**Product brief: four-wheeled mecanum robot chassis, metal**

**Who and why**
- Schools, university labs and small workshops order it from our catalogue. They put their own arm, sensor mast or test load on it and need a base that drives forwards, drives sideways and turns on the spot.

**Load and motion**
- Payload 80 kg, standing on top. The handbook may say where its centre of mass must lie.
- With full payload, 0.7 m/s forwards and sideways, reached within 1 s.
- All four wheels stay on a floor that is 20 mm out of flat under any one wheel.
- One hour of driving at full payload per charge, not counting what the payload draws.

**Size and mass**
- Footprint at most 500 × 450 mm.
- Payload surface at most 200 mm above the floor. Loads may be wider than the chassis.
- At least 40 mm clear underneath, for cable covers.
- At most 10 kg with battery, so that one person can lift it.

**Interfaces**
- 24 V battery, up to 200 W continuous drive power.
- Customers' fittings use standard slot nuts for 6 mm slots (20 series).
- 24 V supply and a serial link for the payload.
- Driven from a 2.4 GHz gamepad; wheel motion is measured.
- A stop button in easy reach cuts drive power.

**Use**
- Dry, indoor, hard and level floors.

**Volume and cost**
- 1,000 a year.
- Works cost at most €900, for a catalogue price near €1,900.

**Making it**
- We machine, weld, cut and bend metal, print plastics and assemble. Regular suppliers cast, forge, mould, extrude, press, sinter, heat-treat, coat and build circuit boards.

The designer's answer:

## What 80 kg does to one wheel

The payload weighs 785 N. Spread evenly with 9.3 kg of chassis, it puts 219 N on each wheel, but customers won't centre it exactly. For strength I allow its centre 60 mm ahead of the middle, 20 mm behind it and 50 mm to either side. With a wheelbase of 298 mm and a track of 363 mm, the worst corner gives:

- front pair: 785 × 209/298 = 550 N
- heavier front wheel: 275 + 785 × 50/363 + 23 (own weight) ≈ 400 N

Wheels, hubs and bearings must carry 400 N.

Rolling resistance, taken as 3 %, is 26 N forwards. Sideways the rollers travel 1.41 times as far, so it is 37 N. Reaching 0.7 m/s in 1 s takes another 63 N. That makes 100 N, or 1.9 N m at each 152 mm wheel.

## Four wheels on an uneven floor, and other choices

| Question | Taken | Also weighed | What decides |
|---|---|---|---|
| Keeping all wheels down | Rear axle swings on a lengthways pivot | Rigid frame | It stands on three wheels, and driving sideways needs the push of all four |
| | | Four sprung wheels | Springs that sag 10 mm under the payload sag 1 mm empty, so an empty chassis lifts a wheel on a 20 mm error |
| Roller directions | Top rollers form an X from above | The opposite pattern | Turning lever is half wheelbase plus half track, 330.5 mm, against their difference, 32.5 mm |
| Wheel support | Two ball bearings round the hub | Wheel on the gearbox shaft | The wheel's middle is 49.5 mm from the gearbox face; a small gearbox isn't built for 400 N there |
| Motor position | In line with the wheels, tail to tail | Beside the axle, with belts | Two 110.5 mm motors fit between the wheels; belts add cost |

The axle swings 5° each way, worth about 30 mm between the rear wheels. Rubber wedges end the travel.

## Wheel size and payload height

The hub flange is 56 mm across. With 40 mm under it, the wheel must be at least 136 mm; 152 mm leaves 48 mm.

The lower deck is at 114 mm, below the wheel tops, so a wide load can't lie on it. At full swing a rear wheel rises to about 168.6 mm. A hood therefore carries two slotted rails, 35 mm tall, with their tops at 194 mm. On rails of 10 mm, a load overhanging a rear wheel would clear it by under 0.5 mm and could crush fingers; the taller ones leave 25 mm. The space under the hood holds the radio receiver and lets a hand reach the payload sockets and main fuse through a window in the deck.

## Drive

I buy a 36 mm planetary gear motor with encoder: 51:1, 1.7 N m at 136 rpm and 2 A. For 10 s the controller allows 2.9 A, which gives 2.5 N m.

- Speed: 136 rpm × π × 0.152 m / 60 = 1.08 m/s at 24 V. Near empty the pack gives 18 V. A start takes 2.2 A a motor, and after the loss in the 2.2 ohm windings 1.08 × 13.2/19.6 = 0.73 m/s remains. Gears of 71:1 would leave at most 0.60 m/s.
- Push: 4 × 2.5/0.076 = 132 N in a start, against the 100 N needed; 4 × 1.7/0.076 = 89 N for good, against 37 N sideways.
- Power: 4 × 2 A × 24 V = 192 W.

The hub's bearings, a 6902 and a 6903, are 18.5 mm apart. As a roller passes, its contact with the floor wanders about 12 mm along the wheel's axis. The outer bearing then sees 400 × 51.5/18.5 plus 33 × 76/18.5 from the peak side push, 1,250 N in all, against a static rating of 2,550 N. The inner one sees 850 N against 2,250 N.

## Sixty-four rollers

Each wheel has 16 rollers at 45°. Near a roller's end, 17 mm from its middle, the load puts 1.2 times itself on the nearer bearing: 480 N. That is too much for a small 623 ball bearing. Two HK0509 needle bearings, rated 2,080 N static, run on a hardened sleeve. The axle screw clamps only the sleeve between the wheel plates, so tightening it can't jam the roller.

## Materials, processes and what they ask

At 1,000 a year the sheet frame doesn't repay dies. Wheel plates at 8,000 and rollers at 64,000 repay dies and moulds, and this does most for the cost aim.

| Pieces | Material | Process | What it asks of the shape |
|---|---|---|---|
| Body, hood, front carrier, swing beam, pivot cheeks, battery cradle, board cover | 5052-H32, 2 mm; hood 3 mm | Laser, brake, powder coat | Inner bend radius of one thickness |
| Motor mounts | S235, 3 mm | Laser, brake, tap | 0.3 mm play each side over the carrier |
| Rails | 6063-T6 | Extrude, saw, mill | One constant section |
| Slot strips; swing buffers | TPE; NBR | Extrude, cut | Constant section |
| Wheel plates, two hands | DC01, 1.2 mm | Blank, draw, pierce | Rounded bends |
| Roller treads on cores | TPU on 6061-T6 | Turn core, mould over it | Core goes in as an insert |
| Roller sleeves | 100Cr6 | Turn, harden, grind | Plain tube |
| Thrust collars | Sintered steel | Press, sinter | Straight bore |
| Hubs | 7075-T6 | Turn, broach | D-bore right through |
| Bearing housings, centring rings, wheel spacers | 6061-T6 | Turn, drill | Round sections |
| Pivot boss; pivot tube | 6061-T6; 304 | Turn; turn and grind | Boss is reamed after welding |
| Control board | FR4 | Etched, drilled | Sockets on both faces |

Steel for body and hood would add about 0.57 dm³ × (7.85 − 2.68) kg/dm³ = 2.9 kg and break the 10 kg limit.

## Power, stop and cables

The 24 V, 5 Ah pack and the control board hang under the deck between the axles. The stop button stands behind the hood. It drops a relay that cuts the motor supply and puts a braking resistor across it. A load that reaches past the hood's rear edge covers the button, so a second one comes in the box, on a 1.5 m lead. It plugs in beside the payload's sockets, in place of a bridge plug and in series with the first, and the handbook has it fixed to the outside of such a load. A resettable 3 A fuse guards the payload's outlet. The model has the bare board with its sockets; relay, fuses, resistor and motor bridges, and the second button with its lead, aren't in it yet.

The rear motors' cables leave the beam below the pivot, where they move least. The wires to the tail run through open notches in the pivot cheeks, so the rear axle comes off without unplugging them.

## Assembly and service

1. Build rollers, wheels and hub cartridges on the bench.
2. Screw two drives into each axle; hang the rear one between its cheeks.
3. Fit button, switch, inlet and loom to the body, then both axles, board, battery and cover from below.
4. Screw on the hood with its rails.
5. Bolt each wheel on with three screws. It comes off whole for service.

## Check against the brief

| Target | Verdict |
|---|---|
| Payload 80 kg | To be tested: drives and bearings hold; the 1.2 mm wheel plates have still to be worked out at 400 N, and the hood's rear feet need a load test (below) |
| 0.7 m/s in 1 s, forwards and sideways | To be tested: the sums give 0.73 m/s even near empty, and 132 N against 100 N without the motors' own inertia |
| 20 mm out of flat | Met: about 30 mm |
| One hour per charge | To be tested: sideways, 0.70 N m a wheel draws 3.7 A in all, so 5 Ah gives 1.35 h |
| 500 × 450 mm | Met: 453 × 401 mm, with the switch's rocker |
| Surface at 200 mm or less | Met: 194 mm |
| 40 mm clear | Met: 48 mm at the hub flanges |
| 10 kg | Not shown yet: the estimate of 9.3 kg leaves only 0.7 kg, and the board's components aren't drawn; a complete chassis must be weighed |
| 24 V, 200 W | Met: 192 W continuous; up to 2.9 A a motor for 10 s |
| Slot nuts, payload supply and serial link, gamepad, encoders | Slot nuts met: the slot is 6.2 mm wide for 6 mm nuts. Encoders, receiver and sockets are in place, but supply, link, gamepad and the measuring of wheel motion need the board's components, and the controller's program, which isn't part of this design, has to be written |
| Stop button in easy reach | To be tested: the button's head lies 41 mm below the rails' tops, and the nearer rail ends 10 mm from it in plan; a rail 13 mm longer would come within 2 mm. Under a long load the second button serves: the far edge of a load 1.2 m long is 0.63 m from its socket, so 0.87 m of its lead is left to climb the side |
| €900 | Not costed: the parts' prices and our own hours must be added up before release; served by catalogue motors, undied sheet frame, and dies and moulds for the wheels |

Weak spots:

- With the payload at the worst corner, I estimate that a 2 mm hood would see a local peak above yield at the free end of the bend at its rear foot, though the section as a whole would stay below it. The hood is therefore 3 mm thick. At an equal moment that would bring the bending stress down to (2/3)² = 0.44 of that, but the bend's radii grow with the sheet, and the load's lever with them, by up to 1.5 times. So I count on (2/3)² × 1.5 = 0.67. The section then stays below 0.67 of yield, and the peak may be 1.5 times as high as the section's stress before it yields. A load test must confirm that it stays well below.
- The hood's lowest gill ends 4.8 mm from the bend at the front foot. In 3 mm sheet that lies within the brake's die, so the gill's edge may bulge. A trial bend must show whether it has to move up.
- The deck rests on two front wheels and the pivot. A payload centred 200 mm above the rails, 20 mm behind the middle and 50 mm to one side, tips from about 0.9 m/s²; a front wheel standing 20 mm high takes 0.6 of that, and a start needs 0.7. So the handbook keeps the centre within that height, within 30 mm to either side, and between the middle and 60 mm ahead of it. At worst it then lies 52 mm inside the line from wheel to pivot and 347 mm above it: 9.81 × 52/347 − 0.6, and 0.2 for the chassis's own weight, make about 1 m/s². A stop at peak push, 4 × 33 N on 89 kg, would brake at 1.5 before friction adds its share. So the controller's program, which isn't part of this design, must hold the speed to 0.7 m/s and ramp starts and stops at 0.75 m/s², and the braking resistor has 22 ohms. At 0.7 m/s each motor makes 12.2 V and sends 12.2/(2.2 + 4 × 22) = 0.14 A through it. With the friction in motors and gears that brakes with about 32 N, and with 37 N of rolling resistance sideways the stop button gives 69/89 = 0.8 m/s². Forwards it is 0.65 at first, and the chassis rolls on for about 0.4 m. The margin below 1 is to be tested.
- Diagonally only two wheels drive, and the 0.73 m/s near empty falls to 0.52 m/s.
- There is no holding brake. Stopped or switched off, a loaded chassis can roll down a ramp. The brief has level floors only, and the handbook keeps it to them.

Tests still to do:

- Before release: weight of a complete chassis, load on a wheel and on the rear feet, tipping in starts and stops, reach of both stop buttons, a trial bend of the hood
- Before 0.7 m/s is promised: starts at full payload with the battery near empty

design.py (build123d, millimetres) builds the pieces and their assembly, and ends with product, the parts list, where each made piece names the folder of its shop programs. Its other words: bodies: what moves as one, the first standing still; joins: how the copies of a body hold; joints: a tree, each at 0 in the pose drawn; holds_by: the pair that keeps a setting, or hand, or load; lifted: off the floor for this move; stops: copies that meet at the end of a range; rolls: how it runs on the floor; cables: drawn only; order: each copy with the way it comes from, and how far; show: about six seconds of the product at work; along: threaded on before the wire is fixed; carries: the load of its use; yearly: how many are made in a year; spec: the ratings, loads, sizes and flows of such a product; drives: what moves each axis; tools: tool points with their payload. Part 1 of 2:

FILE: design.py
import functools
import math

from build123d import *


# Four-wheel mecanum chassis. The nose points to -x, the left side is -y. The rear axle swings.
WHEEL_D = 152
AXLE_Z = WHEEL_D / 2
WHEELBASE = 298
AXLE_X = WHEELBASE / 2
TRACK = 363
SHEET, MOUNT_T = 2, 3  # folded aluminium, and the steel motor mounts; the inner radius of a bend is one thickness
M3, M3_CLEAR, M4_CLEAR = 3, 3.4, 4.5
M3_PRESS, M4_PRESS = 4.2, 5.4  # holes for the M3 press-in standoff and the M4 clinch nut
STUD_D = 4
PRESS_FIT, SLIDE_FIT = 0.01, 0.01  # of a ring on a k6 journal, and in an H7 seat
END_FLOAT = 0.1  # beside each thrust face, so that no nut or circlip loads a bearing

# Rollers
ROLLERS = 16
ROLLER_STEP = 360 / ROLLERS
ROLLER_ANGLE = 45
ROLLER_PHASE = {1: 0.5, -1: 0}  # steps from a locating hole to the first roller, in a left-hand and a right-hand wheel
ROLLER_D, ROLLER_END_D, ROLLER_L, ROLLER_END_R = 17, 14.7, 36, 0.9
ROLLER_CIRCLE_R = (WHEEL_D - ROLLER_D) / 2
SEAT = 18.5  # from a roller's middle to its seat
ROLLER_BEARING, CUP_WALL, CUP_SUNK = (5, 9, 9), 0.5, 0.3
COLLAR_D, COLLAR_T, COLLAR_EDGE, COLLAR_LAND, COLLAR_GAP = 11, 1.5, 0.4, 0.2, 0.3
CORE_D, CORE_BORE, CORE_SEAT, CORE_LEAD = 12, 7, ROLLER_BEARING[1] - 0.02, 0.25  # the seats are R7
CORE_END = SEAT - COLLAR_T - END_FLOAT
CUP_Z = CORE_END - CUP_SUNK - ROLLER_BEARING[2]
SLEEVE_D, SLEEVE_BORE, SLEEVE_EDGE = ROLLER_BEARING[0], 3.2, 0.2  # ground to h6

# Wheel plates; heights are those of the inner skin, from the wheel's mid-plane
PLATE_T = 1.2
PLATE_BEND, TROUGH_R = 2.4, 4.5
DISC_H, DISC_R = 11.5, 28.5
VALLEY_R, VALLEY_BEND = (33, 46), (6, 9)  # its radii let the windows be punched along the draw
RIM_H, RIM_R, CONE_R = 18, 64, 62.5
FLANK = 8.4  # from a roller's axis to the face that runs beside it
LOBE_TOP, LOBE_R, LOBE_ANGLE = 3.8, 3, 30  # round each axle hole, seen along the wheel's axis
AXLE_HOLE, AXLE_L = 3.2, 45
CENTRE_HEX = 20
WHEEL_BOLT_R = 23
WINDOW_R, WINDOW_HEX, WINDOW_CORNER = 40.5, 14, 1
LOCATING_D = 3
SPACER_D, SPACER_BORE, SPACER_EDGE, SPACER_TAP = 54, 38, 0.5, 12  # the ring between the discs
M4_TAP_DRILL = 3.3

# Drive units, along the shaft from the gearbox's face
MOTOR_Y = 132
GEAR_D, GEAR_L = 36, 39.5
CAN_D, CAN_L, ENCODER_D, ENCODER_L = 35.8, 57, 28, 14
MOTOR_L = GEAR_L + CAN_L + ENCODER_L
SHAFT_D, SHAFT_L, SHAFT_FLAT, FLAT_L = 8, 20, 7, 15
BOSS_D, BOSS_H = 22, 2.5
MOTOR_BOLT_R, MOTOR_TAP = 14, 7  # face of the 36 mm planetary class: pilot 22, four M3 on a circle of 28
SOCKET_DROP = 7.2
INNER_BEARING, OUTER_BEARING = (15, 28, 7), (17, 30, 7)
INNER_Z, OUTER_Z = 6.5, 25
HOUSING_END = OUTER_Z + OUTER_BEARING[2]
HOUSING_D, HOUSING_WAIST, FOOT_D, FOOT_T, KEY_HOLE = 33, 26, 44, 7, 5
HOUSING_BOLT_R, HOUSING_BOLT_ANGLE = 19.5, 60
RING_SEAT, RING_PLAY, RING_T, SPIGOT_D, SPIGOT_L = 34, 0.03, 1.5, 24, MOUNT_T - 0.2  # the ring that centres the housing on the gearbox
HUB_START, HUB_WAIST, HUB_SHOULDER_D, HUB_RELIEF_D, HUB_FLAT_START, HUB_FLAT_END = 4, 16.9, 20, 9, 5.5, 21
HUB_FACE = TRACK / 2 - DISC_H - PLATE_T - MOTOR_Y
HUB_D, HUB_T = 56, 4
HUB_LEAD, HOUSING_LEAD, BOSS_SEAT = 0.4, 0.3, BOSS_D + 0.03
PILOT_D, PILOT_H = CENTRE_HEX - 0.2, 2
ACCESS_D, HEAD_ROOM = 6, 7.5  # holes in the flange: for the housing's screws, and round the heads of the spacer's
CLIP_GROOVE_D, CLIP_GROOVE_W, CLIP_T = 14.3, 1.1, 1  # DIN 471, 15 mm
SLIDE = 0.03  # play of the D-bore on the shaft, until the set screw takes it up
SET_SCREW, SET_SCREW_Z = (5, 5), 17

# Axle carriers and motor mounts
CARRIER_W, CARRIER_L = 44, 256
CARRIER_LOW, CARRIER_WAIST = 56, 69  # the walls' lower edge at the ends and in the middle
CARRIER_RISE = (76, 102)
BEAM_TOP, BELLY_Z, BELLY_RISE = 97, 60, (20, 50)  # deeper in the middle, under the pivot's weld
EAR_END, EAR_NOSE, EAR_PLAY, M4_SINK = 73, 2, 0.3, 9  # the play is for the scatter of four bends; the faces that meet stay bare
EAR_SCREWS = [(119, -10), (119, 10), (81, 10)]
CARRIER_SCREW_X, CARRIER_SCREW_Y = 11, (-52, 0, 52)

# Swing pivot
SWING = 5  # so far, the rear wheels stay under the rails' tops
PIVOT_Z = 80
BUSH, BUSH_FLANGE, BUSH_GRIP = (14, 16, 12), (22, 1), 0.04  # shaft, seat, length; it is oversize until it is pressed in
PIVOT_BOSS_D, PIVOT_BOSS_L, PIVOT_BOSS_LEAD, PIVOT_HOLE = 21.3, 54, 0.5, 21.5  # half-inch pipe
PIVOT_TUBE_D, PIVOT_BORE, TUBE_EDGE, PIVOT_BOLT = BUSH[0] - 0.05, 8.2, 0.5, (8, 75)
CHEEK_X = PIVOT_BOSS_L / 2 + BUSH_FLANGE[1] + END_FLOAT
CHEEK_L, CHEEK_FLANGE, CHEEK_END_H, CHEEK_TAPER_Y, CHEEK_LOBE = 196, 20, 16, 70, 12
CHEEK_STUD_X, CHEEK_STUD_Y = 12, (18, 85)
CHEEK_NOTCH, CHEEK_RELIEF = (20, 11), (32, 10)  # width and depth: for the loom in its middle, and for stop button and main switch in its flange
BUFFER_Y, BUFFER_W, BUFFER_L, BUFFER_GIVE = 114, 22, 32, 0.4  # under the hood's rear feet; pad and deck give so much under full payload

# Body
DECK_Z = 114
UNDER_DECK = DECK_Z - SHEET
DECK_HALF, DECK_FRONT = 131, -185  # to the corners of the folds
DECK_REAR, TAIL_H = 222.5, 47
NOSE_ANGLE, NOSE_L, NOSE_HALF = 30, 39.5, 121
LIP_H, LIP_HALF = 31, 96  # at its lower edge, between the wings
LIP_NOTCH_HALF, LIP_NOTCH_H = 61, 4.5
WING_ANGLE = 45
WING = [(-7, 0), (-9, 21), (23, 26)]  # down its fold, out from it
SHOULDER_ANGLE, SHOULDER_W, SHOULDER_TAPER = 45, 28.5, 3
SHOULDER_FRONT_W = 20  # over the front hub
ARCH_HALF, ARCH_TOP_HALF, ARCH_W, ARCH_R = 23, 14, 2.2, 25  # over the swinging hub, and well rounded, as the shoulder carries the hood's rear foot
SKIRT_HALF, SKIRT_H, SKIRT_FLARE = 107, 27, 3
APRON_HALF, APRON_H, APRON_LEAN = 65, 42.5, 3
STOP_X, STOP_Y, PALM_R = 203, 60, 30  # upright on the deck behind the hood, whose roof is cut back for the palm
SWITCH_Y, CHARGE_Y, SWITCH_Z = -STOP_Y, -92, 84  # in the tail
STOP_HOLE, ROCKER_HOLE, CHARGE_HOLE, CHARGE_FLATS = 22.5, 23, 12.2, 11.2  # panel holes of a 22 mm button (22.3 once coated), a round rocker and an M12 barrel socket

# Hood
HOOD_Z, HOOD_HALF, HOOD_LEAN, HOOD_T = 159, 102, 30, 3  # thicker than the other sheet, for the bends at its rear feet
HOOD_FRONT, HOOD_REAR, HOOD_TAIL = -136, 180, 195
HOOD_EAR = [(189, 3.5), (189, 6), (175, 13), (174, 21)]  # x, drop below the roof
FOOT_ENDS, FOOT_IN = (-122, 162), 103
FOOT_SCREWS = [(-AXLE_X - CARRIER_SCREW_X, 110), (187, 110)]
WINDOW_X, WINDOW_DROP = (-93, 136), (12, 31.5)
GILL_X, GILL_L, GILL_DROP, GILL_H, GILL_PITCH = -135, 27, 13.5, 4.4, 8.2
VENT_AT, VENT_L, VENT_W = (165, 13), 11, 6
ROOF_MID = 22
ROOF_SLOTS = [(102, 104, 8), (69, 76, 6)]  # from the roof's middle, length, width
RAIL_W, RAIL_H, RAIL_L, RAIL_Y = 20, 35, 315, 89  # tall enough for fingers between a load and a rear wheel at full swing, and short enough for the palm at the stop button
RAIL_X = HOOD_FRONT + RAIL_L / 2
RAIL_SCREW_X, RAIL_CBORE, RAIL_SINK = 103, 10, 0.1  # the heads lie just under the slot's floor, so that slot nuts pass
SLOT_W, SLOT_LIP, SLOT_ROOM, SLOT_FLOOR = 6.2, 1.4, 11, RAIL_H - 6  # slot 6 of the 20 series
RAIL_SINK_Z = SLOT_FLOOR - RAIL_SINK + (RAIL_CBORE - M4_SINK) / 2
RAIL_PORT_D, RAIL_PORT_AT = 3, (7, SLOT_FLOOR - 1)
RAIL_CHAMBER = (15, 2.5, SLOT_FLOOR - 4)  # width, from and to z
STRIP_BARB, STRIP_H, STRIP_SLIT = 0.8, 3.6, 1.6  # the slit lets the barbs give

# Battery and board under the deck, receiver on it
BATTERY, BATTERY_Y = (110, 68, 38), 62
PAD, PAD_FITTED, SIDE_PAD = (100, 60, 6), 4, (80, 12, 3)  # foam, squeezed by a third
CRADLE_PLAY, CRADLE_W, CRADLE_FLANGE, CRADLE_TAB = 2, 62, 20, (90, 24)
CRADLE_H = BATTERY[2] + PAD_FITTED + SHEET
CRADLE_HALF = BATTERY[0] / 2 + 4
CRADLE_STUD = (CRADLE_HALF + 11, 20)
BOARD, BOARD_Y = (130, 96, 1.6), -44
BOARD_HOLE, BOARD_HOLE_D = (60, 43), 3.2
STANDOFF_L = 10
COVER_POST, COVER_HALF, COVER_Y, COVER_WALL = 30, 69, (-62, 53), 28  # the board's splash cover; y as on the board
RECEIVER, RECEIVER_AT = (32, 22, 8), (-68, -65)
XH_PITCH, XH_W, XH_H, XH_WALL, XH_PLUG_OUT = 2.5, 5.8, 7, 0.8, 3  # JST XH
XT30, XT30_WALL, XT30_PLUG_OUT, XT30_PITCH, XT30_PIN = (10.2, 5.2, 9), 0.6, 7, 5, 1.8
# sockets on the board: x, y, turn
MOTOR_SOCKETS = [(x, y, 90) for x in (-58, 58) for y in (-3, -27)]
ROW_X, DECK_WINDOW = -22, (16, -37, 42)  # the row on the board's back, and the window over it in the deck: width, from and to y
BATTERY_SOCKET, SWITCH_SOCKET, CHARGE_SOCKET, STOP_SOCKET = ((x, -41, 0) for x in (ROW_X, 8, 36, 48))
FUSE_HOLDER, PAYLOAD_SOCKET, HOST_SOCKET, RECEIVER_SOCKET, SECOND_STOP_SOCKET = ((ROW_X, y, 90) for y in (-26, -8, 6, 21, 34))

# Cable ways
CLIP_D, CLIP_W, CLIP_BAND, CLIP_LEG = 8, 10, 1.2, 8  # nylon P-clips; the leg runs from the bore to the screw
CLIP_X, TAIL_CLIP_X = 90, 204  # the tail's loom hangs in two clips, and the rear axle's cheeks come up round it
POST_Y, POST_L, POST_HEX, POST_TAP = -34, 30, 7, 12  # each post's clip holds one axle's two motor cables
MOTOR_CABLE_D, CABLE_BEND = 4, 12

UP, DOWN = (Align.CENTER, Align.CENTER, Align.MIN), (Align.CENTER, Align.CENTER, Align.MAX)


def sin(a):
    return math.sin(math.radians(a))


def cos(a):
    return math.cos(math.radians(a))


def tan(a):
    return math.tan(math.radians(a))


def four(x, y):
    return [(i * x, j * y) for i in (-1, 1) for j in (-1, 1)]


def both_sides(points):
    """An outline that is symmetric about its x = 0."""
    return [*points, *((-x, y) for x, y in reversed(points))]


# Folded sheet: each panel is sketched on its outer face


def setback(angle, t=SHEET):
    return 2 * t * tan(angle / 2)


def panel(face, points, rounded=(), r=2, t=SHEET, own=()):
    """Adds a flat panel; the corners whose numbers are listed get a radius. own: pairs of a corner's number and a radius of its own."""
    with BuildSketch(mode=Mode.PRIVATE) as outline:
        with BuildLine():
            Polyline(points, close=True)
        make_face()
        if rounded:
            fillet([outline.vertices().sort_by_distance(points[i])[0] for i in rounded], r)
        for i, radius in own:
            fillet(outline.vertices().sort_by_distance(points[i])[0], radius)
    extrude(face * outline.sketch, t, dir=-face.z_dir)


def fold(face, a, b, angle, t=SHEET):
    """Adds a bend on the left of the edge a-b, inward if positive. Gives the next panel's face: x along the edge, y away from the bend."""
    a, b = face.from_local_coords(a), face.from_local_coords(b)
    along = (b - a).normalized()
    centre = a - face.z_dir * (2 * t if angle > 0 else -t)
    hinge = Axis(centre, -along if angle > 0 else along)
    with BuildSketch(Plane(a, along, along.cross(face.z_dir)), mode=Mode.PRIVATE) as section:
        Rectangle((b - a).length, t, align=(Align.MIN, Align.MAX))
    revolve(section.sketch, hinge, abs(angle))
    start = a + along * (face.origin - a).dot(along)
    return Plane(centre + (start - centre).rotate(Axis((0, 0, 0), hinge.direction), abs(angle)), along, face.z_dir.rotate(Axis((0, 0, 0), hinge.direction), abs(angle)))


def pierce(face, places, d, t=SHEET):
    with BuildSketch(face, mode=Mode.PRIVATE) as holes:
        with Locations(*places):
            Circle(d / 2)
    extrude(holes.sketch, -t, mode=Mode.SUBTRACT)


CHEEK_STUDS = [(AXLE_X + x, y) for at in CHEEK_STUD_Y for x, y in four(CHEEK_X + CHEEK_STUD_X, at)]
CRADLE_STUDS = [(x, BATTERY_Y + y) for x, y in four(*CRADLE_STUD)]
CLIP_STUDS = [(x, -CLIP_D / 2 - CLIP_LEG) for x in (CLIP_X, TAIL_CLIP_X)]
POST_STUDS = [(s * CLIP_X, POST_Y) for s in (-1, 1)]
STUDS = CHEEK_STUDS + CLIP_STUDS + CRADLE_STUDS + POST_STUDS
STANDOFF_HOLES = four(*BOARD_HOLE)
STANDOFFS = [(x, BOARD_Y - y) for x, y in STANDOFF_HOLES]
AXLE_SCREWS = [(s * CARRIER_SCREW_X - AXLE_X, y) for s in (-1, 1) for y in CARRIER_SCREW_Y]
HOOD_SCREWS = [(x, s * y) for x, y in FOOT_SCREWS for s in (-1, 1)]
RAIL_SCREWS = [(RAIL_X + x, y) for x, y in four(RAIL_SCREW_X, RAIL_Y)]


def make_body():
    """The lower deck with nose, lip, wings, shoulders, skirts and tail; z = 0 is its top."""
    front, rear, half = DECK_FRONT + setback(NOSE_ANGLE), DECK_REAR - setback(90), DECK_HALF - setback(SHOULDER_ANGLE)
    nose_l, lip_h = NOSE_L - setback(NOSE_ANGLE) - setback(90), LIP_H - setback(90)
    edge = lambda x: SHOULDER_W - setback(SHOULDER_ANGLE) - setback(90) - x * tan(SHOULDER_TAPER)
    skirt_h, apron_h, tail_h = SKIRT_H - setback(90), APRON_H - setback(90), TAIL_H - setback(90)
    with BuildPart() as body:
        panel(Plane.XY, [(front, 0), (rear, 0), (rear, half), (front, half)])
        nose = fold(Plane.XY, (front, 0), (front, half), NOSE_ANGLE)
        panel(nose, [(0, 0), (half, 0), (NOSE_HALF, nose_l), (0, nose_l)])
        lip = fold(nose, (0, nose_l), (NOSE_HALF, nose_l), 90)
        root = (LIP_HALF, lip_h), (NOSE_HALF, SHEET)
        panel(lip, [(0, 0), (NOSE_HALF, 0), root[1], root[0], (LIP_NOTCH_HALF + LIP_NOTCH_H, lip_h), (LIP_NOTCH_HALF, lip_h - LIP_NOTCH_H), (0, lip_h - LIP_NOTCH_H)], (4, 5))
        wing = fold(lip, *root, WING_ANGLE)
        ends = [wing.to_local_coords(lip.from_local_coords(p)).X for p in root]
        panel(wing, [(ends[0], 0), (ends[1], 0), *((ends[1] - u, v) for u, v in WING)], (2, 3, 4), 1)
        shoulder = fold(Plane.XY, (front, half), (rear, half), SHOULDER_ANGLE)
        arch = [(AXLE_X + ARCH_HALF, edge(AXLE_X + ARCH_HALF)), (AXLE_X + ARCH_TOP_HALF, ARCH_W), (AXLE_X - ARCH_TOP_HALF, ARCH_W), (AXLE_X - ARCH_HALF, edge(AXLE_X - ARCH_HALF))]
        step = edge(-SKIRT_HALF) - SHOULDER_FRONT_W
        panel(shoulder, [(front, 0), (rear, 0), (rear, edge(rear)), *arch, (-SKIRT_HALF, edge(-SKIRT_HALF)), (-SKIRT_HALF - step, SHOULDER_FRONT_W), (front, SHOULDER_FRONT_W)], (2, 3, 6, 8, 9), own=[(4, ARCH_R), (5, ARCH_R)])
        root = [(x, edge(x)) for x in (-SKIRT_HALF, SKIRT_HALF)]
        skirt = fold(shoulder, *root, 90)
        ends = [skirt.to_local_coords(shoulder.from_local_coords(p)).X for p in root]
        panel(skirt, [(ends[1], 0), (ends[1] + SKIRT_FLARE, skirt_h), (APRON_HALF, skirt_h), (APRON_HALF - APRON_LEAN, apron_h), (APRON_LEAN - APRON_HALF, apron_h), (-APRON_HALF, skirt_h), (ends[0] - SKIRT_FLARE, skirt_h), (ends[0], 0)], range(1, 7))
        tail = fold(Plane.XY, (rear, half), (rear, 0), 90)
        panel(tail, [(0, 0), (-half, 0), (-half, tail_h), (0, tail_h)], (2,), 10)
        mirror(about=Plane.XZ)
        drop = DECK_Z - SWITCH_Z - setback(90)
        pierce(tail, [(-SWITCH_Y, drop)], ROCKER_HOLE)
        with BuildSketch(tail):
            with Locations((-CHARGE_Y, drop)):
                Circle(CHARGE_HOLE / 2)
                Rectangle(CHARGE_HOLE + 1, CHARGE_FLATS, mode=Mode.INTERSECT)
        extrude(amount=-SHEET, mode=Mode.SUBTRACT)
        pierce(Plane.XY, AXLE_SCREWS + HOOD_SCREWS[:2], M4_CLEAR)
        pierce(Plane.XY, HOOD_SCREWS[2:], M4_PRESS)
        pierce(Plane.XY, STUDS, STUD_D)
        pierce(Plane.XY, STANDOFFS, M3_PRESS)
        pierce(Plane.XY, [(STOP_X, STOP_Y)], STOP_HOLE)
        with BuildSketch():
            with Locations((ROW_X, BOARD_Y - DECK_WINDOW[1])):
                RectangleRounded(DECK_WINDOW[0], DECK_WINDOW[2] - DECK_WINDOW[1], 3, align=(Align.CENTER, Align.MAX))
        extrude(amount=-SHEET, mode=Mode.SUBTRACT)
    return body.part


def make_hood():
    """The upper deck; z = 0 is the top of its roof. Its slanted edges fall at 45 degrees in the side view."""
    upper, lower = setback(90 - HOOD_LEAN, HOOD_T), setback(90 + HOOD_LEAN, HOOD_T)
    half, height = HOOD_HALF - upper, HOOD_Z - DECK_Z
    down = lambda drop: drop / cos(HOOD_LEAN) - upper
    low = down(height) - lower
    toe = HOOD_FRONT - (low + upper) * cos(HOOD_LEAN)
    foot_w = HOOD_HALF + height * tan(HOOD_LEAN) - lower - FOOT_IN
    top, bottom = WINDOW_DROP
    with BuildPart() as hood:
        panel(Plane.XY, [(HOOD_FRONT, 0), (HOOD_REAR, 0), (HOOD_REAR, half), (HOOD_FRONT, half)], t=HOOD_T)
        side = fold(Plane.XY, (HOOD_FRONT, half), (HOOD_REAR, half), 90 - HOOD_LEAN, HOOD_T)
        panel(side, [(HOOD_FRONT, 0), (HOOD_REAR, 0), *((x, down(drop)) for x, drop in HOOD_EAR), (HOOD_TAIL, low), (toe, low)], (2, 3, 4, 5), 1.5, HOOD_T)
        with BuildSketch(side):
            with BuildLine():
                Polyline((WINDOW_X[0], down(top)), (WINDOW_X[1], down(top)), (WINDOW_X[1] + bottom - top, down(bottom)), (WINDOW_X[0] - bottom + top, down(bottom)), close=True)
            make_face()
            fillet(vertices(), 1)
            with Locations(*[(GILL_X + GILL_L / 2 - k * GILL_PITCH, down(GILL_DROP + k * GILL_PITCH)) for k in range(3)]):
                RectangleRounded(GILL_L, GILL_H, 1)
            with Locations((VENT_AT[0], down(VENT_AT[1]))):
                SlotOverall(VENT_L, VENT_W, rotation=50)
        extrude(amount=-HOOD_T, mode=Mode.SUBTRACT)
        for a, b in ((toe, FOOT_ENDS[0]), (FOOT_ENDS[1], HOOD_TAIL)):
            foot = fold(side, (a, low), (b, low), 90 + HOOD_LEAN, HOOD_T)
            panel(foot, [(a, 0), (b, 0), (b, foot_w), (a, foot_w)], (2, 3), t=HOOD_T)
        mirror(about=Plane.XZ)
        pierce(Plane.XY.offset(HOOD_T - height), HOOD_SCREWS, M4_CLEAR, HOOD_T)
        pierce(Plane.XY, RAIL_SCREWS, M4_CLEAR, HOOD_T)
        pierce(Plane.XY, [(STOP_X, STOP_Y)], 2 * PALM_R, HOOD_T)
        with BuildSketch():
            for x, length, width in ROOF_SLOTS:
                with Locations((ROOF_MID - x, 0), (ROOF_MID + x, 0)):
                    SlotOverall(length, width, rotation=90)
        extrude(amount=-HOOD_T, mode=Mode.SUBTRACT)
    return hood.part


def carrier(top, pivot):
    """A channel round two motors; z = 0 is the outside of its back, which stands at the height top."""
    half, end = CARRIER_W / 2 - setback(90), CARRIER_L / 2
    down = lambda z: top - z - setback(90)
    edge = [(end, 0), (end, down(CARRIER_LOW)), (CARRIER_RISE[1], down(CARRIER_LOW)), (CARRIER_RISE[0], down(CARRIER_WAIST))]
    if pivot:
        edge += [(BELLY_RISE[1], down(CARRIER_WAIST)), (BELLY_RISE[0], down(BELLY_Z))]
    with BuildPart() as channel:
        panel(Plane.XY, [(-half, -end), (half, -end), (half, end), (-half, end)])
        for s in (-1, 1):
            wall = fold(Plane.XY, (s * half, s * end), (s * half, -s * end), 90)
            panel(wall, both_sides(edge), range(1, 2 * len(edge) - 1))
            pierce(wall, both_sides([(y, down(AXLE_Z + z)) for y, z in EAR_SCREWS]), M4_PRESS)
            if pivot:
                pierce(wall, [(0, down(PIVOT_Z))], PIVOT_HOLE)
        if not pivot:
            pierce(Plane.XY, [(x + AXLE_X, y) for x, y in AXLE_SCREWS + HOOD_SCREWS[:2]], M4_PRESS)
    return channel.part


def make_front_carrier():
    return carrier(UNDER_DECK, False)


def make_swing_beam():
    return carrier(BEAM_TOP, True)


MOTOR_BOLTS = four(MOTOR_BOLT_R * cos(45), MOTOR_BOLT_R * sin(45))
HOUSING_BOLTS = four(HOUSING_BOLT_R * cos(HOUSING_BOLT_ANGLE), HOUSING_BOLT_R * sin(HOUSING_BOLT_ANGLE))
MOUNT_HALF = CARRIER_W / 2 + EAR_PLAY + MOUNT_T


def make_motor_mount():
    """z = 0 bears the gearbox, y is up. Its ears straddle the carrier."""
    root, face = setback(90, MOUNT_T), Plane.XY.offset(MOUNT_T)
    half, high = MOUNT_HALF - root, AXLE_Z - CARRIER_LOW
    reach = lambda y: MOTOR_Y + MOUNT_T - root - y
    with BuildPart() as mount:
        panel(face, [(0, -high), (half, -high), (half, high), (0, high)], t=MOUNT_T)
        ear = fold(face, (half, high), (half, -high), 90, MOUNT_T)
        panel(ear, [(-high, 0), (high, 0), (high, reach(CARRIER_RISE[1])), (-EAR_NOSE, reach(EAR_END)), (-high, reach(EAR_END))], (2, 3, 4), 6, MOUNT_T)
        with Locations(ear), Locations(*[(-z, reach(y)) for y, z in EAR_SCREWS]):
            CounterSinkHole(M4_CLEAR / 2, M4_SINK / 2, MOUNT_T + 1, 90)  # ISO 10642 M4
        mirror(about=Plane.YZ)
        with BuildSketch():
            Circle(SPIGOT_D / 2 + 0.15)
            for turned in (-45, 45):
                SlotCenterToCenter(2 * MOTOR_BOLT_R, M3_CLEAR, turned)
            with Locations(*HOUSING_BOLTS):
                Circle(M3 / 2)  # tapped
        extrude(amount=MOUNT_T, mode=Mode.SUBTRACT)
    return mount.part


def make_pivot_cheek():
    """A cross member under the deck; z = 0 faces the swing beam, and the pivot is its origin"""
    root, end, top, notch = setback(90), CHEEK_L / 2, UNDER_DECK - PIVOT_Z, CHEEK_NOTCH[0] / 2
    wide, narrow = CHEEK_FLANGE - root, CHEEK_FLANGE - CHEEK_RELIEF[1] - root
    near, far = (STOP_Y + s * CHEEK_RELIEF[0] / 2 for s in (-1, 1))
    with BuildPart() as cheek:
        panel(Plane.XY, both_sides([(notch, top - CHEEK_NOTCH[1]), (notch, top - root), (end, top - root), (end, top - CHEEK_END_H), (CHEEK_TAPER_Y, top - CHEEK_END_H), (CHEEK_LOBE, -CHEEK_LOBE)]), (0, *range(3, 9), 11), 4)
        flange = fold(Plane.XY, (notch, top - root), (end, top - root), 90)
        panel(flange, [(notch, 0), (end, 0), (end, wide), (far, wide), (far, narrow), (near, narrow), (near, wide), (notch, wide)], range(2, 8), 1.5)
        pierce(flange, [(y, CHEEK_STUD_X - root) for y in CHEEK_STUD_Y], M4_CLEAR)
        mirror(about=Plane.YZ)
        pierce(Plane.XY, [(0, 0)], PIVOT_BORE)
    return cheek.part


def make_board_cover():
    """z = 0 is its underside. Its wall is on the wheels' side, and the cables leave at its ends"""
    near, far, wall_h = COVER_Y[0], COVER_Y[1] - setback(90), COVER_WALL - setback(90)
    with BuildPart() as cover:
        panel(Plane.XY, both_sides([(COVER_HALF, near), (COVER_HALF, far)]), (0, 3), 4)
        wall = fold(Plane.XY, (-COVER_HALF, far), (COVER_HALF, far), 90)
        panel(wall, both_sides([(COVER_HALF, 0), (COVER_HALF, wall_h)]), (1, 2), 4)
        pierce(Plane.XY, STANDOFF_HOLES, M3_CLEAR)
    return cover.part


def make_battery_cradle():
    """z = 0 is the underside of its floor, which faces down in the product"""
    half, side = CRADLE_HALF - setback(90), BATTERY[1] / 2 + CRADLE_PLAY + SHEET - setback(90)
    wall_h, tab_l, tab_h = CRADLE_H - setback(90) - setback(90), CRADLE_TAB[0] / 2, CRADLE_TAB[1] - setback(90)
    w, reach = CRADLE_W / 2, CRADLE_FLANGE - SHEET
    with BuildPart() as cradle:
        panel(Plane.XY, [(half, -w), (half, w), (tab_l, side), (-tab_l, side), (-half, w), (-half, -w), (-tab_l, -side), (tab_l, -side)])
        for s in (-1, 1):
            tab = fold(Plane.XY, (-s * tab_l, s * side), (s * tab_l, s * side), 90)
            panel(tab, both_sides([(tab_l, 0), (tab_l, tab_h)]), (1, 2), 4)
            wall = fold(Plane.XY, (s * half, s * w), (s * half, -s * w), 90)
            panel(wall, both_sides([(w, 0), (w, wall_h)]))
            flange = fold(wall, (-w, wall_h), (w, wall_h), -90)
            panel(flange, both_sides([(w, 0), (w, reach)]), (1, 2), 4)
        pierce(Plane.XY.offset(SHEET - CRADLE_H), four(*CRADLE_STUD), M4_CLEAR)
    return cradle.part


# Wheels


def roller_place(k, hand=1):
    """z along the roller's axis, x outward from the wheel's."""
    return Rot(0, 0, (k + ROLLER_PHASE[hand]) * ROLLER_STEP) * Pos(ROLLER_CIRCLE_R, 0, 0) * Rot(-hand * ROLLER_ANGLE, 0, 0)


@functools.cache
def plate_form(skin, reach):
    """All that lies under the plate's inner skin (0) or its outer one (PLATE_T): a dish, with a notch for each roller's seat."""
    convex = PLATE_BEND + skin
    seat = Plane(roller_place(0)).offset(SEAT + skin)
    beside = Plane(roller_place(1))
    flank = Plane(beside.origin, z_dir=-beside.y_dir).offset(FLANK + skin)
    trough = seat.intersect(flank)
    outward = trough.direction * math.copysign(1, trough.direction.X)
    across = Plane(trough.position + outward * (VALLEY_R[1] - trough.position.dot(outward)), z_dir=outward)
    with BuildPart() as notch:
        with BuildSketch(across):
            with BuildLine():
                arms = [across.to_local_coords(across.origin + way * 25) for way in (outward.cross(seat.z_dir), flank.z_dir.cross(outward))]
                Polyline((0, 0), *((p.X, p.Y) for p in arms), close=True)
            make_face()
            fillet(vertices().sort_by_distance((0, 0))[0], TROUGH_R + PLATE_T - skin)
        extrude(amount=reach - VALLEY_R[1] + 5)
    with BuildPart() as form:
        with BuildSketch(Plane.XZ):
            with BuildLine():
                Polyline((0, DISC_H), (DISC_R, DISC_H), (VALLEY_R[0], 0), (VALLEY_R[1], 0), (CONE_R, RIM_H), (reach, RIM_H), (reach, -10), (0, -10), close=True)
            make_face()
            if skin:
                offset(amount=skin, kind=Kind.INTERSECTION)
                split(bisect_by=Plane.YZ)
            for r, bend in zip(VALLEY_R, VALLEY_BEND):
                fillet(vertices().sort_by_distance((r, skin))[0], bend - skin)
            fillet(vertices().filter_by_position(Axis.X, 1, RIM_R).filter_by_position(Axis.Y, DISC_H, RIM_H + skin + 1), convex)
        revolve(axis=Axis.Z)
        with PolarLocations(0, ROLLERS):
            add(notch.part, mode=Mode.SUBTRACT)
        fillet(edges().group_by(Axis.Z)[-1].filter_by(GeomType.LINE), convex)
    return form.part


DISC_HOLES = PolarLocations(WHEEL_BOLT_R, 6).local_locations
WINDOWS = PolarLocations(WINDOW_R, 6, 30).local_locations
LOCATING_HOLES = PolarLocations(WINDOW_R, 2).local_locations


def handed(shape, hand):
    """A left-hand wheel's shape as it lies in a wheel of this hand."""
    return shape if hand > 0 else shape.mirror(Plane.XZ).rotate(Axis.Z, (ROLLER_PHASE[1] + ROLLER_PHASE[-1]) * ROLLER_STEP)


@functools.cache
def drawn_dish():
    """A left-hand wheel's plate, drawn and trimmed, with a lobe for each axle."""
    eye = (roller_place(0) * Pos(0, 0, SEAT + PLATE_T / 2)).position
    tip = LOBE_TOP - LOBE_R + LOBE_R / sin(LOBE_ANGLE)
    with BuildSketch() as lobe:
        Polygon((tip, 0), (tip - 15, 15 * tan(LOBE_ANGLE)), (tip - 15, -15 * tan(LOBE_ANGLE)), align=None)
        fillet(vertices().sort_by(Axis.X)[-1], LOBE_R)
    with BuildPart() as dish:
        add(plate_form(PLATE_T, WHEEL_D / 2))
        add(plate_form(0, WHEEL_D / 2 + 3), mode=Mode.SUBTRACT)
        with BuildSketch(Plane.XY.offset(-1)):
            Circle(RIM_R)
            with PolarLocations(0, ROLLERS):
                add(Pos(eye.X, eye.Y) * Rot(0, 0, ROLLER_PHASE[1] * ROLLER_STEP) * lobe.sketch)
            fillet(vertices().filter_by(lambda v: Vector(v).length < RIM_R + 0.1), LOBE_R)
        extrude(amount=RIM_H + 5, mode=Mode.INTERSECT)
    return dish.part


def wheel_plate(hand):
    """Two lie back to back in a wheel; z = 0 is where they meet."""
    dish = handed(drawn_dish(), hand)
    with BuildPart() as plate:
        add(dish)
        with BuildSketch():
            RegularPolygon(CENTRE_HEX / 2, 6, major_radius=False)
            with Locations(*WINDOWS):
                RegularPolygon(WINDOW_HEX / 2, 6, major_radius=False, rotation=30)
            fillet(vertices(), WINDOW_CORNER)
            with Locations(*DISC_HOLES):
                Circle(M4_CLEAR / 2)
            with Locations(*LOCATING_HOLES):
                Circle(LOCATING_D / 2)
        extrude(amount=RIM_H, mode=Mode.SUBTRACT)
        with Locations(*[roller_place(k, hand) * Pos(0, 0, SEAT) for k in range(ROLLERS)]):
            Cylinder(AXLE_HOLE / 2, 4 * PLATE_T, mode=Mode.SUBTRACT)
    return plate.part


def make_left_wheel_plate():
    return wheel_plate(1)


def make_right_wheel_plate():
    return wheel_plate(-1)


def make_roller_tread():
    """The barrel's crown lies on the wheel's circle. It wraps the core's ends, and leaves a narrow gap round each collar."""
    end, mouth = ROLLER_L / 2, COLLAR_D / 2 + COLLAR_GAP
    with BuildPart() as tread:
        with BuildSketch(Plane.XZ):
            with BuildLine():
                ThreePointArc((ROLLER_END_D / 2, -end), (ROLLER_D / 2, 0), (ROLLER_END_D / 2, end))
                Polyline((ROLLER_END_D / 2, end), (mouth, end), (mouth, CORE_END), (CORE_D / 2, CORE_END), (CORE_D / 2, -CORE_END), (mouth, -CORE_END), (mouth, -end), (ROLLER_END_D / 2, -end))
            make_face()
            fillet(vertices().group_by(Axis.X)[-1], ROLLER_END_R)  # keeps it clear of the seats' bends
        revolve(axis=Axis.Z)
    return tread.part


def make_rail():
    """Profile 20 x 35 with one slot over a chamber; it runs along x."""
    lip = RAIL_H - SLOT_LIP
    with BuildPart() as rail:
        with BuildSketch(Plane.YZ):
            RectangleRounded(RAIL_W, RAIL_H, 0.8, align=(Align.CENTER, Align.MIN))
            Polygon(*both_sides([(SLOT_W / 2, SLOT_FLOOR), (SLOT_ROOM / 2, SLOT_FLOOR + (SLOT_ROOM - SLOT_W) / 2), (SLOT_ROOM / 2, lip), (SLOT_W / 2, lip), (SLOT_W / 2, RAIL_H)]), align=None, mode=Mode.SUBTRACT)
            with Locations(*[(s * RAIL_PORT_AT[0], RAIL_PORT_AT[1]) for s in (-1, 1)]):
                Circle(RAIL_PORT_D / 2, mode=Mode.SUBTRACT)
            with Locations((0, RAIL_CHAMBER[1])):
                RectangleRounded(RAIL_CHAMBER[0], RAIL_CHAMBER[2] - RAIL_CHAMBER[1], 1, align=(Align.CENTER, Align.MIN), mode=Mode.SUBTRACT)
        extrude(amount=RAIL_L / 2, both=True)
        with Locations((-RAIL_SCREW_X, 0, RAIL_SINK_Z), (RAIL_SCREW_X, 0, RAIL_SINK_Z)):
            CounterSinkHole(M4_CLEAR / 2, RAIL_CBORE / 2, RAIL_H, 90)  # ISO 10642 M4
            Cylinder(RAIL_CBORE / 2, RAIL_H, align=UP, mode=Mode.SUBTRACT)
    return rail.part


def make_slot_strip():
    """The yellow strip that closes a rail's slot; z = 0 is its top."""
    neck, barb = SLOT_W / 2, SLOT_W / 2 + STRIP_BARB
    with BuildPart() as strip:
        with BuildSketch(Plane.YZ):
            with BuildLine():
                Polyline(both_sides([(neck, 0), (neck, -SLOT_LIP), (barb, -SLOT_LIP), (barb, -SLOT_LIP - 0.6), (neck - 0.3, -STRIP_H), (STRIP_SLIT / 2, -STRIP_H), (STRIP_SLIT / 2, -SLOT_LIP - 0.6)]), close=True)
            make_face()
        extrude(amount=RAIL_L / 2, both=True)
    return strip.part


def make_swing_buffer():
    """A wedge of 90 Shore A rubber that the beam's back meets flat; z = 0 is stuck to the deck, y points outward"""
    height = lambda y: UNDER_DECK - PIVOT_Z - (BEAM_TOP - PIVOT_Z) / cos(SWING) - (BUFFER_Y + y) * tan(SWING) + BUFFER_GIVE
    half = BUFFER_W / 2
    with BuildPart() as buffer:
        with BuildSketch(Plane.YZ):
            Polygon((-half, 0), (-half, -height(-half)), (half, -height(half)), (half, 0), align=None)
        extrude(amount=BUFFER_L / 2, both=True)
    return buffer.part


# Turned and sintered pieces


def turn(points):
    """Adds the body of revolution about z whose half section has these corners (r, z)."""
    with BuildSketch(Plane.XZ, mode=Mode.PRIVATE) as section:
        with BuildLine():
            Polyline(points, close=True)
        make_face()
    revolve(section.sketch, Axis.Z)


def tube(d, bore, length, edge=0.0):
    with BuildPart() as part:
        with BuildSketch():
            Circle(d / 2)
            Circle(bore / 2, mode=Mode.SUBTRACT)
        extrude(amount=length)
        if edge:
            chamfer(edges().filter_by(GeomType.CIRCLE).group_by(SortBy.RADIUS)[-1], edge)
    return part.part


def make_roller_core():
    """A seat in each end, with a shoulder to press the needle bearing's cup against. Its end faces bear on the collars"""
    seat = CORE_SEAT / 2
    with BuildPart() as core:
        turn([(CORE_D / 2, 0), (CORE_D / 2, CORE_END), (seat + CORE_LEAD, CORE_END), (seat, CORE_END - CORE_LEAD), (seat, CUP_Z), (CORE_BORE / 2, CUP_Z), (CORE_BORE / 2, 0)])
        mirror(about=Plane.XY)
    return core.part


def make_roller_sleeve():
    """The needles' race. It reaches from seat to seat, and the axle screw clamps nothing else"""
    return tube(SLEEVE_D, SLEEVE_BORE, 2 * SEAT, SLEEVE_EDGE)


def make_thrust_collar():
    """Soaked in oil, and pressed on the sleeve until it is flush: it keeps the roller together. z = 0 faces the core."""
    r, bore, land = COLLAR_D / 2, (SLEEVE_D - PRESS_FIT) / 2, COLLAR_T - COLLAR_EDGE
    with BuildPart() as collar:
        turn([(bore, 0), (r, 0), (r, land), (r - COLLAR_LAND, land), (r - COLLAR_LAND - COLLAR_EDGE, COLLAR_T), (bore, COLLAR_T)])
    return collar.part


WHEEL_BOLTS, SPACER_BOLTS = DISC_HOLES[1::2], DISC_HOLES[::2]


def make_wheel_spacer():
    """It is screwed to the inner dish at z = 0, and the wheel's screws clamp through it"""
    with BuildPart() as spacer:
        add(tube(SPACER_D, SPACER_BORE, 2 * DISC_H, SPACER_EDGE))
        with Locations(*WHEEL_BOLTS):
            Hole(M4_CLEAR / 2)
        with Locations(*SPACER_BOLTS):
            Hole(M4_TAP_DRILL / 2)
            Cylinder(STUD_D / 2, SPACER_TAP, align=UP, mode=Mode.SUBTRACT)  # M4
    return spacer.part


def make_pivot_boss():
    """Welded through both walls of the beam, then reamed for the bushes"""
    with BuildPart() as boss:
        add(tube(PIVOT_BOSS_D, BUSH[1], PIVOT_BOSS_L, TUBE_EDGE))
        chamfer(edges().filter_by(GeomType.CIRCLE).group_by(SortBy.RADIUS)[0], PIVOT_BOSS_LEAD)
    return boss.part


def make_pivot_tube():
    """The bolt clamps it between the cheeks, and the bushes turn on it"""
    return tube(PIVOT_TUBE_D, PIVOT_BORE, 2 * CHEEK_X, TUBE_EDGE)


def make_centring_ring():
    """Its spigot reaches through the mount and round the gearbox's boss, and its rim centres the housing; z = 0 lies on the mount"""
    r, boss, spigot, lead = (RING_SEAT - RING_PLAY) / 2, BOSS_SEAT / 2, SPIGOT_D / 2, HOUSING_LEAD
    with BuildPart() as ring:
        turn([(boss, lead - SPIGOT_L), (boss + lead, -SPIGOT_L), (spigot - lead, -SPIGOT_L), (spigot, lead - SPIGOT_L), (spigot, 0), (r, 0), (r, RING_T), (boss, RING_T)])
        with Locations(*MOTOR_BOLTS):
            Hole(M3_CLEAR / 2)
    return ring.part


INNER_SEAT, OUTER_SEAT = (size[1] + SLIDE_FIT for size in (INNER_BEARING, OUTER_BEARING))
INNER_JOURNAL, OUTER_JOURNAL = (size[0] + PRESS_FIT for size in (INNER_BEARING, OUTER_BEARING))
INNER_END = INNER_Z + INNER_BEARING[2]


def make_bearing_housing():
    """Its two bearings take the wheel's load off the gearbox; their outer rings slide in against its waist. z = 0 lies on the mount"""
    r, foot, waist, lead = HOUSING_D / 2, FOOT_D / 2, HOUSING_WAIST / 2, HOUSING_LEAD
    recess, inner, outer = RING_SEAT / 2, INNER_SEAT / 2, OUTER_SEAT / 2
    floor, near, far, length = (z - MOUNT_T for z in (INNER_Z, INNER_END + END_FLOAT, OUTER_Z, HOUSING_END))
    with BuildPart() as housing:
        turn([(recess + lead, 0), (foot - lead, 0), (foot, lead), (foot, FOOT_T - lead), (foot - lead, FOOT_T), (r, FOOT_T), (r, length - lead), (r - lead, length),
              (outer + lead, length), (outer, length - lead), (outer, far), (waist, far), (waist, near), (inner, near), (inner, floor + lead), (inner + lead, floor), (recess, floor), (recess, lead)])
        with Locations(*HOUSING_BOLTS):
            Hole(M3_CLEAR / 2)
        with BuildSketch(Plane.XZ):
            with Locations((0, SET_SCREW_Z - MOUNT_T)):
                Circle(KEY_HOLE / 2)  # from below, for the set screw's key
        extrude(amount=r, mode=Mode.SUBTRACT)
    return housing.part


HUB_ACCESS = PolarLocations(HOUSING_BOLT_R, 3, 30).local_locations


def make_hub():
    """z = 0 is the gearbox's face. The D-bore and a set screw grip the motor's shaft, both inner rings are pressed on, the pilot centres the wheel"""
    near, far, waist, lead = INNER_JOURNAL / 2, OUTER_JOURNAL / 2, HUB_WAIST / 2, HUB_LEAD
    groove, back = INNER_Z - CLIP_GROOVE_W, HUB_FACE - HUB_T
    with BuildPart() as hub:
        turn([(0, HUB_FLAT_START), (HUB_RELIEF_D / 2, HUB_FLAT_START), (HUB_RELIEF_D / 2, HUB_START), (near - lead, HUB_START), (near, HUB_START + lead), (near, groove), (CLIP_GROOVE_D / 2, groove), (CLIP_GROOVE_D / 2, INNER_Z), (near, INNER_Z),
              (near, INNER_END), (waist, INNER_END), (waist, OUTER_Z - lead), (far, OUTER_Z), (far, HOUSING_END), (HUB_SHOULDER_D / 2, HOUSING_END), (HUB_SHOULDER_D / 2, back),
              (HUB_D / 2 - lead, back), (HUB_D / 2, back + lead), (HUB_D / 2, HUB_FACE - lead), (HUB_D / 2 - lead, HUB_FACE), (PILOT_D / 2, HUB_FACE), (PILOT_D / 2, HUB_FACE + PILOT_H - lead),
              (PILOT_D / 2 - lead, HUB_FACE + PILOT_H), (HUB_RELIEF_D / 2, HUB_FACE + PILOT_H), (HUB_RELIEF_D / 2, HUB_FLAT_END), (0, HUB_FLAT_END)])
        with BuildSketch():
            Circle((SHAFT_D + SLIDE) / 2)
            split(bisect_by=Plane.YZ.offset(SHAFT_FLAT - (SHAFT_D - SLIDE) / 2), keep=Keep.BOTTOM)
        extrude(amount=HUB_FLAT_END, mode=Mode.SUBTRACT)
        with BuildSketch(Plane.YZ):
            with Locations((0, SET_SCREW_Z)):
                Circle(SET_SCREW[0] / 2)  # M5, onto the flat
        extrude(amount=waist, mode=Mode.SUBTRACT)
        with BuildSketch(Plane.XY.offset(back)):
            for places, d in ((WHEEL_BOLTS, M4_CLEAR), (SPACER_BOLTS, HEAD_ROOM), (HUB_ACCESS, ACCESS_D)):
                with Locations(*places):
                    Circle(d / 2)
        extrude(amount=HUB_T, mode=Mode.SUBTRACT)
    return hub.part


def make_control_board():
    """The bare board"""
    with BuildPart() as board:
        with BuildSketch():
            RectangleRounded(*BOARD[:2], 3)
            with Locations(*STANDOFF_HOLES):
                Circle(BOARD_HOLE_D / 2, mode=Mode.SUBTRACT)
            with Locations(*[Location((x, y), angle) for x, y, angle in (BATTERY_SOCKET, SWITCH_SOCKET, PAYLOAD_SOCKET)]), GridLocations(XT30_PITCH, 0, 2, 1):
                Circle(XT30_PIN / 2, mode=Mode.SUBTRACT)
        extrude(amount=BOARD[2])
    return board.part


# Bought parts

PAN_HEAD, BUTTON_HEAD, CAP_HEAD, SUNK_HEAD = {3: (5.6, 2.4)}, {3: (5.7, 1.65, 2), 4: (7.6, 2.2, 2.5)}, {3: (5.5, 3, 2.5), 4: (7, 4, 3), 8: (13, 8, 6)}, {4: (8.96, 2.5)}
LOCK_NUT = {3: (5.5, 2.4, 4), 4: (7, 3.2, 5), 8: (13, 6.8, 9.2)}  # flats, hexagon's height, height
INNER_RING = {INNER_BEARING: 19.2, OUTER_BEARING: 21.2}
WASHER_T, CLINCH, STUD_L = 1.6, (7.9, 2, 0.9), 12

def screw(d, length, head_d, head_h, rim, top):
    with BuildPart() as part:
        with BuildSketch(Plane.XZ):
            with BuildLine():
                Polyline((top, head_h), (0, head_h), (0, -length), (0.38 * d, -length), (d / 2, 0.12 * d - length), (d / 2, 0), (head_d / 2, 0), (head_d / 2, rim))
                RadiusArc((head_d / 2, rim), (top, head_h), -head_d / 2)
            make_face()
        revolve(axis=Axis.Z)
    return part.part


def make_pan_screw(d=3, length=AXLE_L):
    head_d, head_h = PAN_HEAD[d]
    with BuildPart() as part:
        add(screw(d, length, head_d, head_h, 0.4 * head_h, 0.29 * head_d))
        with Locations((0, 0, head_h)):
            Box(0.95 * d, 0.23 * d, head_h * 1.2, mode=Mode.SUBTRACT)
            Box(0.23 * d, 0.95 * d, head_h * 1.2, mode=Mode.SUBTRACT)
    return part.part


def key_socket(key, top, depth):
    with BuildSketch(Plane.XY.offset(top), mode=Mode.PRIVATE) as hexagon:
        RegularPolygon(key / 2, 6, major_radius=False)
    extrude(hexagon.sketch, -depth, mode=Mode.SUBTRACT)


def make_button_screw(d=4, length=8):
    head_d, head_h, key = BUTTON_HEAD[d]
    with BuildPart() as part:
        add(screw(d, length, head_d, head_h, 0.15 * head_h, 0.21 * head_d))
        key_socket(key, head_h, 0.6 * head_h)
    return part.part


def make_cap_screw(d=4, length=35):
    head_d, head_h, key = CAP_HEAD[d]
    with BuildPart() as part:
        add(screw(d, length, head_d, head_h, 0.9 * head_h, 0.45 * head_d))
        key_socket(key, head_h, head_h / 2)
    return part.part


def make_sunk_screw(d=4, length=8):
    head_d, key = SUNK_HEAD[d]
    with BuildPart() as part:
        turn([(0, 0), (0, -length), (0.4 * d, -length), (d / 2, 0.1 * d - length), (d / 2, (d - head_d) / 2), (head_d / 2, 0)])
        key_socket(key, 0, 0.4 * d)
    return part.part


def make_set_screw():
    d, length = SET_SCREW
    with BuildPart() as part:
        turn([(0, 0), (0, -length), (0.38 * d, -length), (d / 2, 0.12 * d - length), (d / 2, 0)])
        key_socket(d / 2, 0, 0.4 * length)
    return part.part


def make_nut(d=4):
    flats, hexagon, _ = LOCK_NUT[d]
    with BuildPart() as nut:
        with BuildSketch():
            RegularPolygon(flats / 2, 6, major_radius=False)
            Circle(d / 2, mode=Mode.SUBTRACT)
        extrude(amount=hexagon)
    return nut.part


def make_lock_nut(d=4):
    flats, hexagon, height = LOCK_NUT[d]
    with BuildPart() as nut:
        add(make_nut(d))
        turn([(d / 2, hexagon), (0.47 * flats, hexagon), (0.47 * flats, height - 0.07 * flats), (0.4 * flats, height), (d / 2, height)])
    return nut.part


def make_clinch_nut():
    with BuildPart() as nut:
        turn([(STUD_D / 2, -CLINCH[2]), (M4_PRESS / 2, -CLINCH[2]), (M4_PRESS / 2, 0), (CLINCH[0] / 2, 0), (CLINCH[0] / 2, CLINCH[1]), (STUD_D / 2, CLINCH[1])])
    return nut.part


def make_stud():
    with BuildPart() as stud:
        Cylinder(STUD_D / 2, STUD_L, align=UP)
        chamfer(edges().sort_by(Axis.Z)[-1], 0.45)
    return stud.part


def make_inner_ring(size=OUTER_BEARING):
    return tube(INNER_RING[size], size[0], size[2])


def make_outer_ring(size=OUTER_BEARING):
    """With its shields."""
    r, width, shield = size[1] / 2, size[2], INNER_RING[size] / 2 + 0.1
    race = (r + shield) / 2 + 0.2
    with BuildPart() as ring:
        turn([(shield, 0.3), (race, 0.3), (race, 0), (r, 0), (r, width), (race, width), (race, width - 0.3), (shield, width - 0.3)])
    return ring.part


def make_needle_cup():
    r, width, lip, edge = ROLLER_BEARING[1] / 2, ROLLER_BEARING[2], ROLLER_BEARING[0] / 2 + 0.3, 0.3
    race = r - CUP_WALL
    with BuildPart() as cup:
        turn([(lip, 0), (r - edge, 0), (r, edge), (r, width - edge), (r - edge, width), (lip, width), (lip, width - CUP_WALL), (race, width - CUP_WALL), (race, CUP_WALL), (lip, CUP_WALL)])
    return cup.part


def make_needles():
    bore, race, end = ROLLER_BEARING[0] / 2 + 0.01, ROLLER_BEARING[1] / 2 - CUP_WALL - 0.01, CUP_WALL + END_FLOAT
    with BuildPart() as needles:
        turn([(bore, end), (race, end), (race, ROLLER_BEARING[2] - end), (bore, ROLLER_BEARING[2] - end)])
    return needles.part


def make_bush():
    """z = 0 is under its flange."""
    bore, r, (flange, t), lead = BUSH[0] / 2, (BUSH[1] + BUSH_GRIP) / 2, BUSH_FLANGE, 0.8
    with BuildPart() as bush:
        turn([(bore, t - BUSH[2]), (r - lead * tan(30), t - BUSH[2]), (r, t - BUSH[2] + lead), (r, 0), (flange / 2, 0), (flange / 2, t), (bore + 0.3, t), (bore, t - 0.3)])
    return bush.part


def make_circlip():
    inner, lug, band, wide = CLIP_GROOVE_D / 2, 3.6, 2.2, 3.4
    with BuildPart() as ring:
        with BuildSketch():
            with Locations((0, 0.2 * band)):
                Circle(inner + 0.8 * band)
            with Locations((0, -0.6 * inner)):
                Rectangle(lug + 2 * wide, inner + lug, align=(Align.CENTER, Align.MAX))
            Circle(inner + lug, mode=Mode.INTERSECT)
            Circle(inner, mode=Mode.SUBTRACT)
            Rectangle(lug, 2 * inner, align=(Align.CENTER, Align.MAX), mode=Mode.SUBTRACT)
            with Locations((-wide, -inner - 1.1), (wide, -inner - 1.1)):
                Circle(0.85, mode=Mode.SUBTRACT)  # for the pliers
        extrude(amount=CLIP_T)
    return ring.part


def make_gearbox():
    with BuildPart() as box:
        Cylinder(GEAR_D / 2, GEAR_L, align=DOWN)
        chamfer(edges().filter_by(GeomType.CIRCLE), 0.4)
        with BuildSketch(Plane.XY.offset(-MOTOR_TAP - 1), Plane.XY.offset(2 - GEAR_L)):
            Circle(GEAR_D / 2)
            Circle(GEAR_D / 2 - 0.4, mode=Mode.SUBTRACT)
        extrude(amount=0.5, mode=Mode.SUBTRACT)  # seams of front cover, ring gear and motor flange
        Cylinder(BOSS_D / 2, BOSS_H, align=UP)
        with Locations(*MOTOR_BOLTS):
            Cylinder(1.5, 2 * MOTOR_TAP, mode=Mode.SUBTRACT)  # M3
        Cylinder(SHAFT_D / 2 + 0.1, 2 * MOTOR_TAP, mode=Mode.SUBTRACT)
    return box.part


MOTOR_PLUG, MOTOR_PLUG_Z, PLUG_GRIP = (15.8, 4.2, 6.5), -MOTOR_L - 1, 0.04


def make_motor():
    end = -GEAR_L - CAN_L
    with BuildPart() as motor:
        with Locations((0, 0, end)):
            Cylinder(CAN_D / 2, CAN_L, align=UP)
        fillet(edges().group_by(Axis.Z)[0], 1)
        with Locations((0, 0, end + CAN_L * 0.45)):
            Cylinder(CAN_D / 2 + 0.08, CAN_L * 0.6)  # flux ring
        with Locations((0, 0, end)):
            Cylinder(ENCODER_D / 2, ENCODER_L, align=DOWN)  # Hall encoder under its cap
        with Locations((0, -SOCKET_DROP, -MOTOR_L - 2)):
            Box(MOTOR_PLUG[0] + 2 * XH_WALL, XH_W, 5)  # six-way socket
        with Locations((0, -SOCKET_DROP, MOTOR_PLUG_Z)):
            Box(MOTOR_PLUG[0], MOTOR_PLUG[1] - PLUG_GRIP, MOTOR_PLUG[2], align=DOWN, mode=Mode.SUBTRACT)
    return motor.part


def make_motor_shaft():
    with BuildPart() as shaft:
        with Locations((0, 0, -MOTOR_TAP)):
            Cylinder(SHAFT_D / 2, SHAFT_L + MOTOR_TAP, align=UP)
        chamfer(edges().group_by(Axis.Z)[-1], 0.4)
        with Locations((SHAFT_FLAT, 0, SHAFT_L)):
            Box(SHAFT_D, SHAFT_D, FLAT_L, align=DOWN, mode=Mode.SUBTRACT)
    return shaft.part


def block(size, r=0.0):
    with BuildPart() as part:
        Box(*size, align=UP)
        if r:
            fillet(edges().filter_by(Axis.X), r)
    return part.part


def keyed(length, width, height, mode=Mode.ADD):
    """A plug's body: two of its corners are cut off, so that it fits one way only."""
    with BuildSketch(Plane.XY.offset(1), mode=Mode.PRIVATE) as outline:
        Rectangle(length, width)
        chamfer(vertices().group_by(Axis.Y)[0], 1)
    extrude(outline.sketch, height - 1, mode=mode)


def xh(ways):
    return (XH_PITCH * ways + 2.4, XH_W, XH_H), XH_WALL, XH_PLUG_OUT


def make_socket(size=XT30, wall=XT30_WALL, out=XT30_PLUG_OUT):
    with BuildPart() as socket:
        Box(*size, align=UP)
        keyed(size[0] - 2 * wall, size[1] - 2 * wall - PLUG_GRIP, size[2], Mode.SUBTRACT)
    return socket.part


def make_plug(size=XT30, wall=XT30_WALL, out=XT30_PLUG_OUT):
    with BuildPart() as plug:
        keyed(size[0] - 2 * wall, size[1] - 2 * wall, size[2] + out)
    return plug.part


def make_p_clip():
    r, b, reach = (CLIP_D + CLIP_BAND) / 2, 1 + CLIP_BAND / 2, CLIP_D / 2 + CLIP_LEG
    centre, upper, end = r + CLIP_BAND / 2, 1.5 * CLIP_BAND + 0.2, reach + CLIP_W / 2
    fall = math.degrees(math.asin((centre - upper - b) / (r + b)))
    with BuildPart() as clip:
        with BuildLine(Plane.XZ) as path:
            Line((end, CLIP_BAND / 2), (0, CLIP_BAND / 2))
            CenterArc((0, centre), r, -90, -270 - fall)
            CenterArc(((r + b) * cos(fall), upper + b), b, 180 - fall, 90 + fall)
            Line(((r + b) * cos(fall), upper), (end, upper))
        with BuildSketch(Plane((end, 0, CLIP_BAND / 2), (0, 1, 0), (-1, 0, 0))):
            Rectangle(CLIP_W, CLIP_BAND)
        sweep(path=path.line)
        with Locations((reach, 0)):
            Cylinder(2.2, 10, mode=Mode.SUBTRACT)
        fillet(edges().filter_by(Axis.Z).group_by(Axis.X)[-1], 0.4 * CLIP_W)
    return clip.part


COVER_POST_HEX, COVER_POST_STUD = 5.5, 6


def hexagon_post(flats, length):
    with BuildPart() as post:
        Cylinder(0.59 * flats, length, align=UP)
        chamfer(edges().filter_by(GeomType.CIRCLE), 0.08 * flats)
        with BuildSketch():
            RegularPolygon(flats / 2, 6, major_radius=False, rotation=30)
        extrude(amount=length, mode=Mode.INTERSECT)
    return post.part


def make_post():
    with BuildPart() as post:
        add(hexagon_post(POST_HEX, POST_L))
        with Locations((0, 0, 0), (0, 0, POST_L)):
            Cylinder(STUD_D / 2, 2 * POST_TAP, mode=Mode.SUBTRACT)  # M4
    return post.part
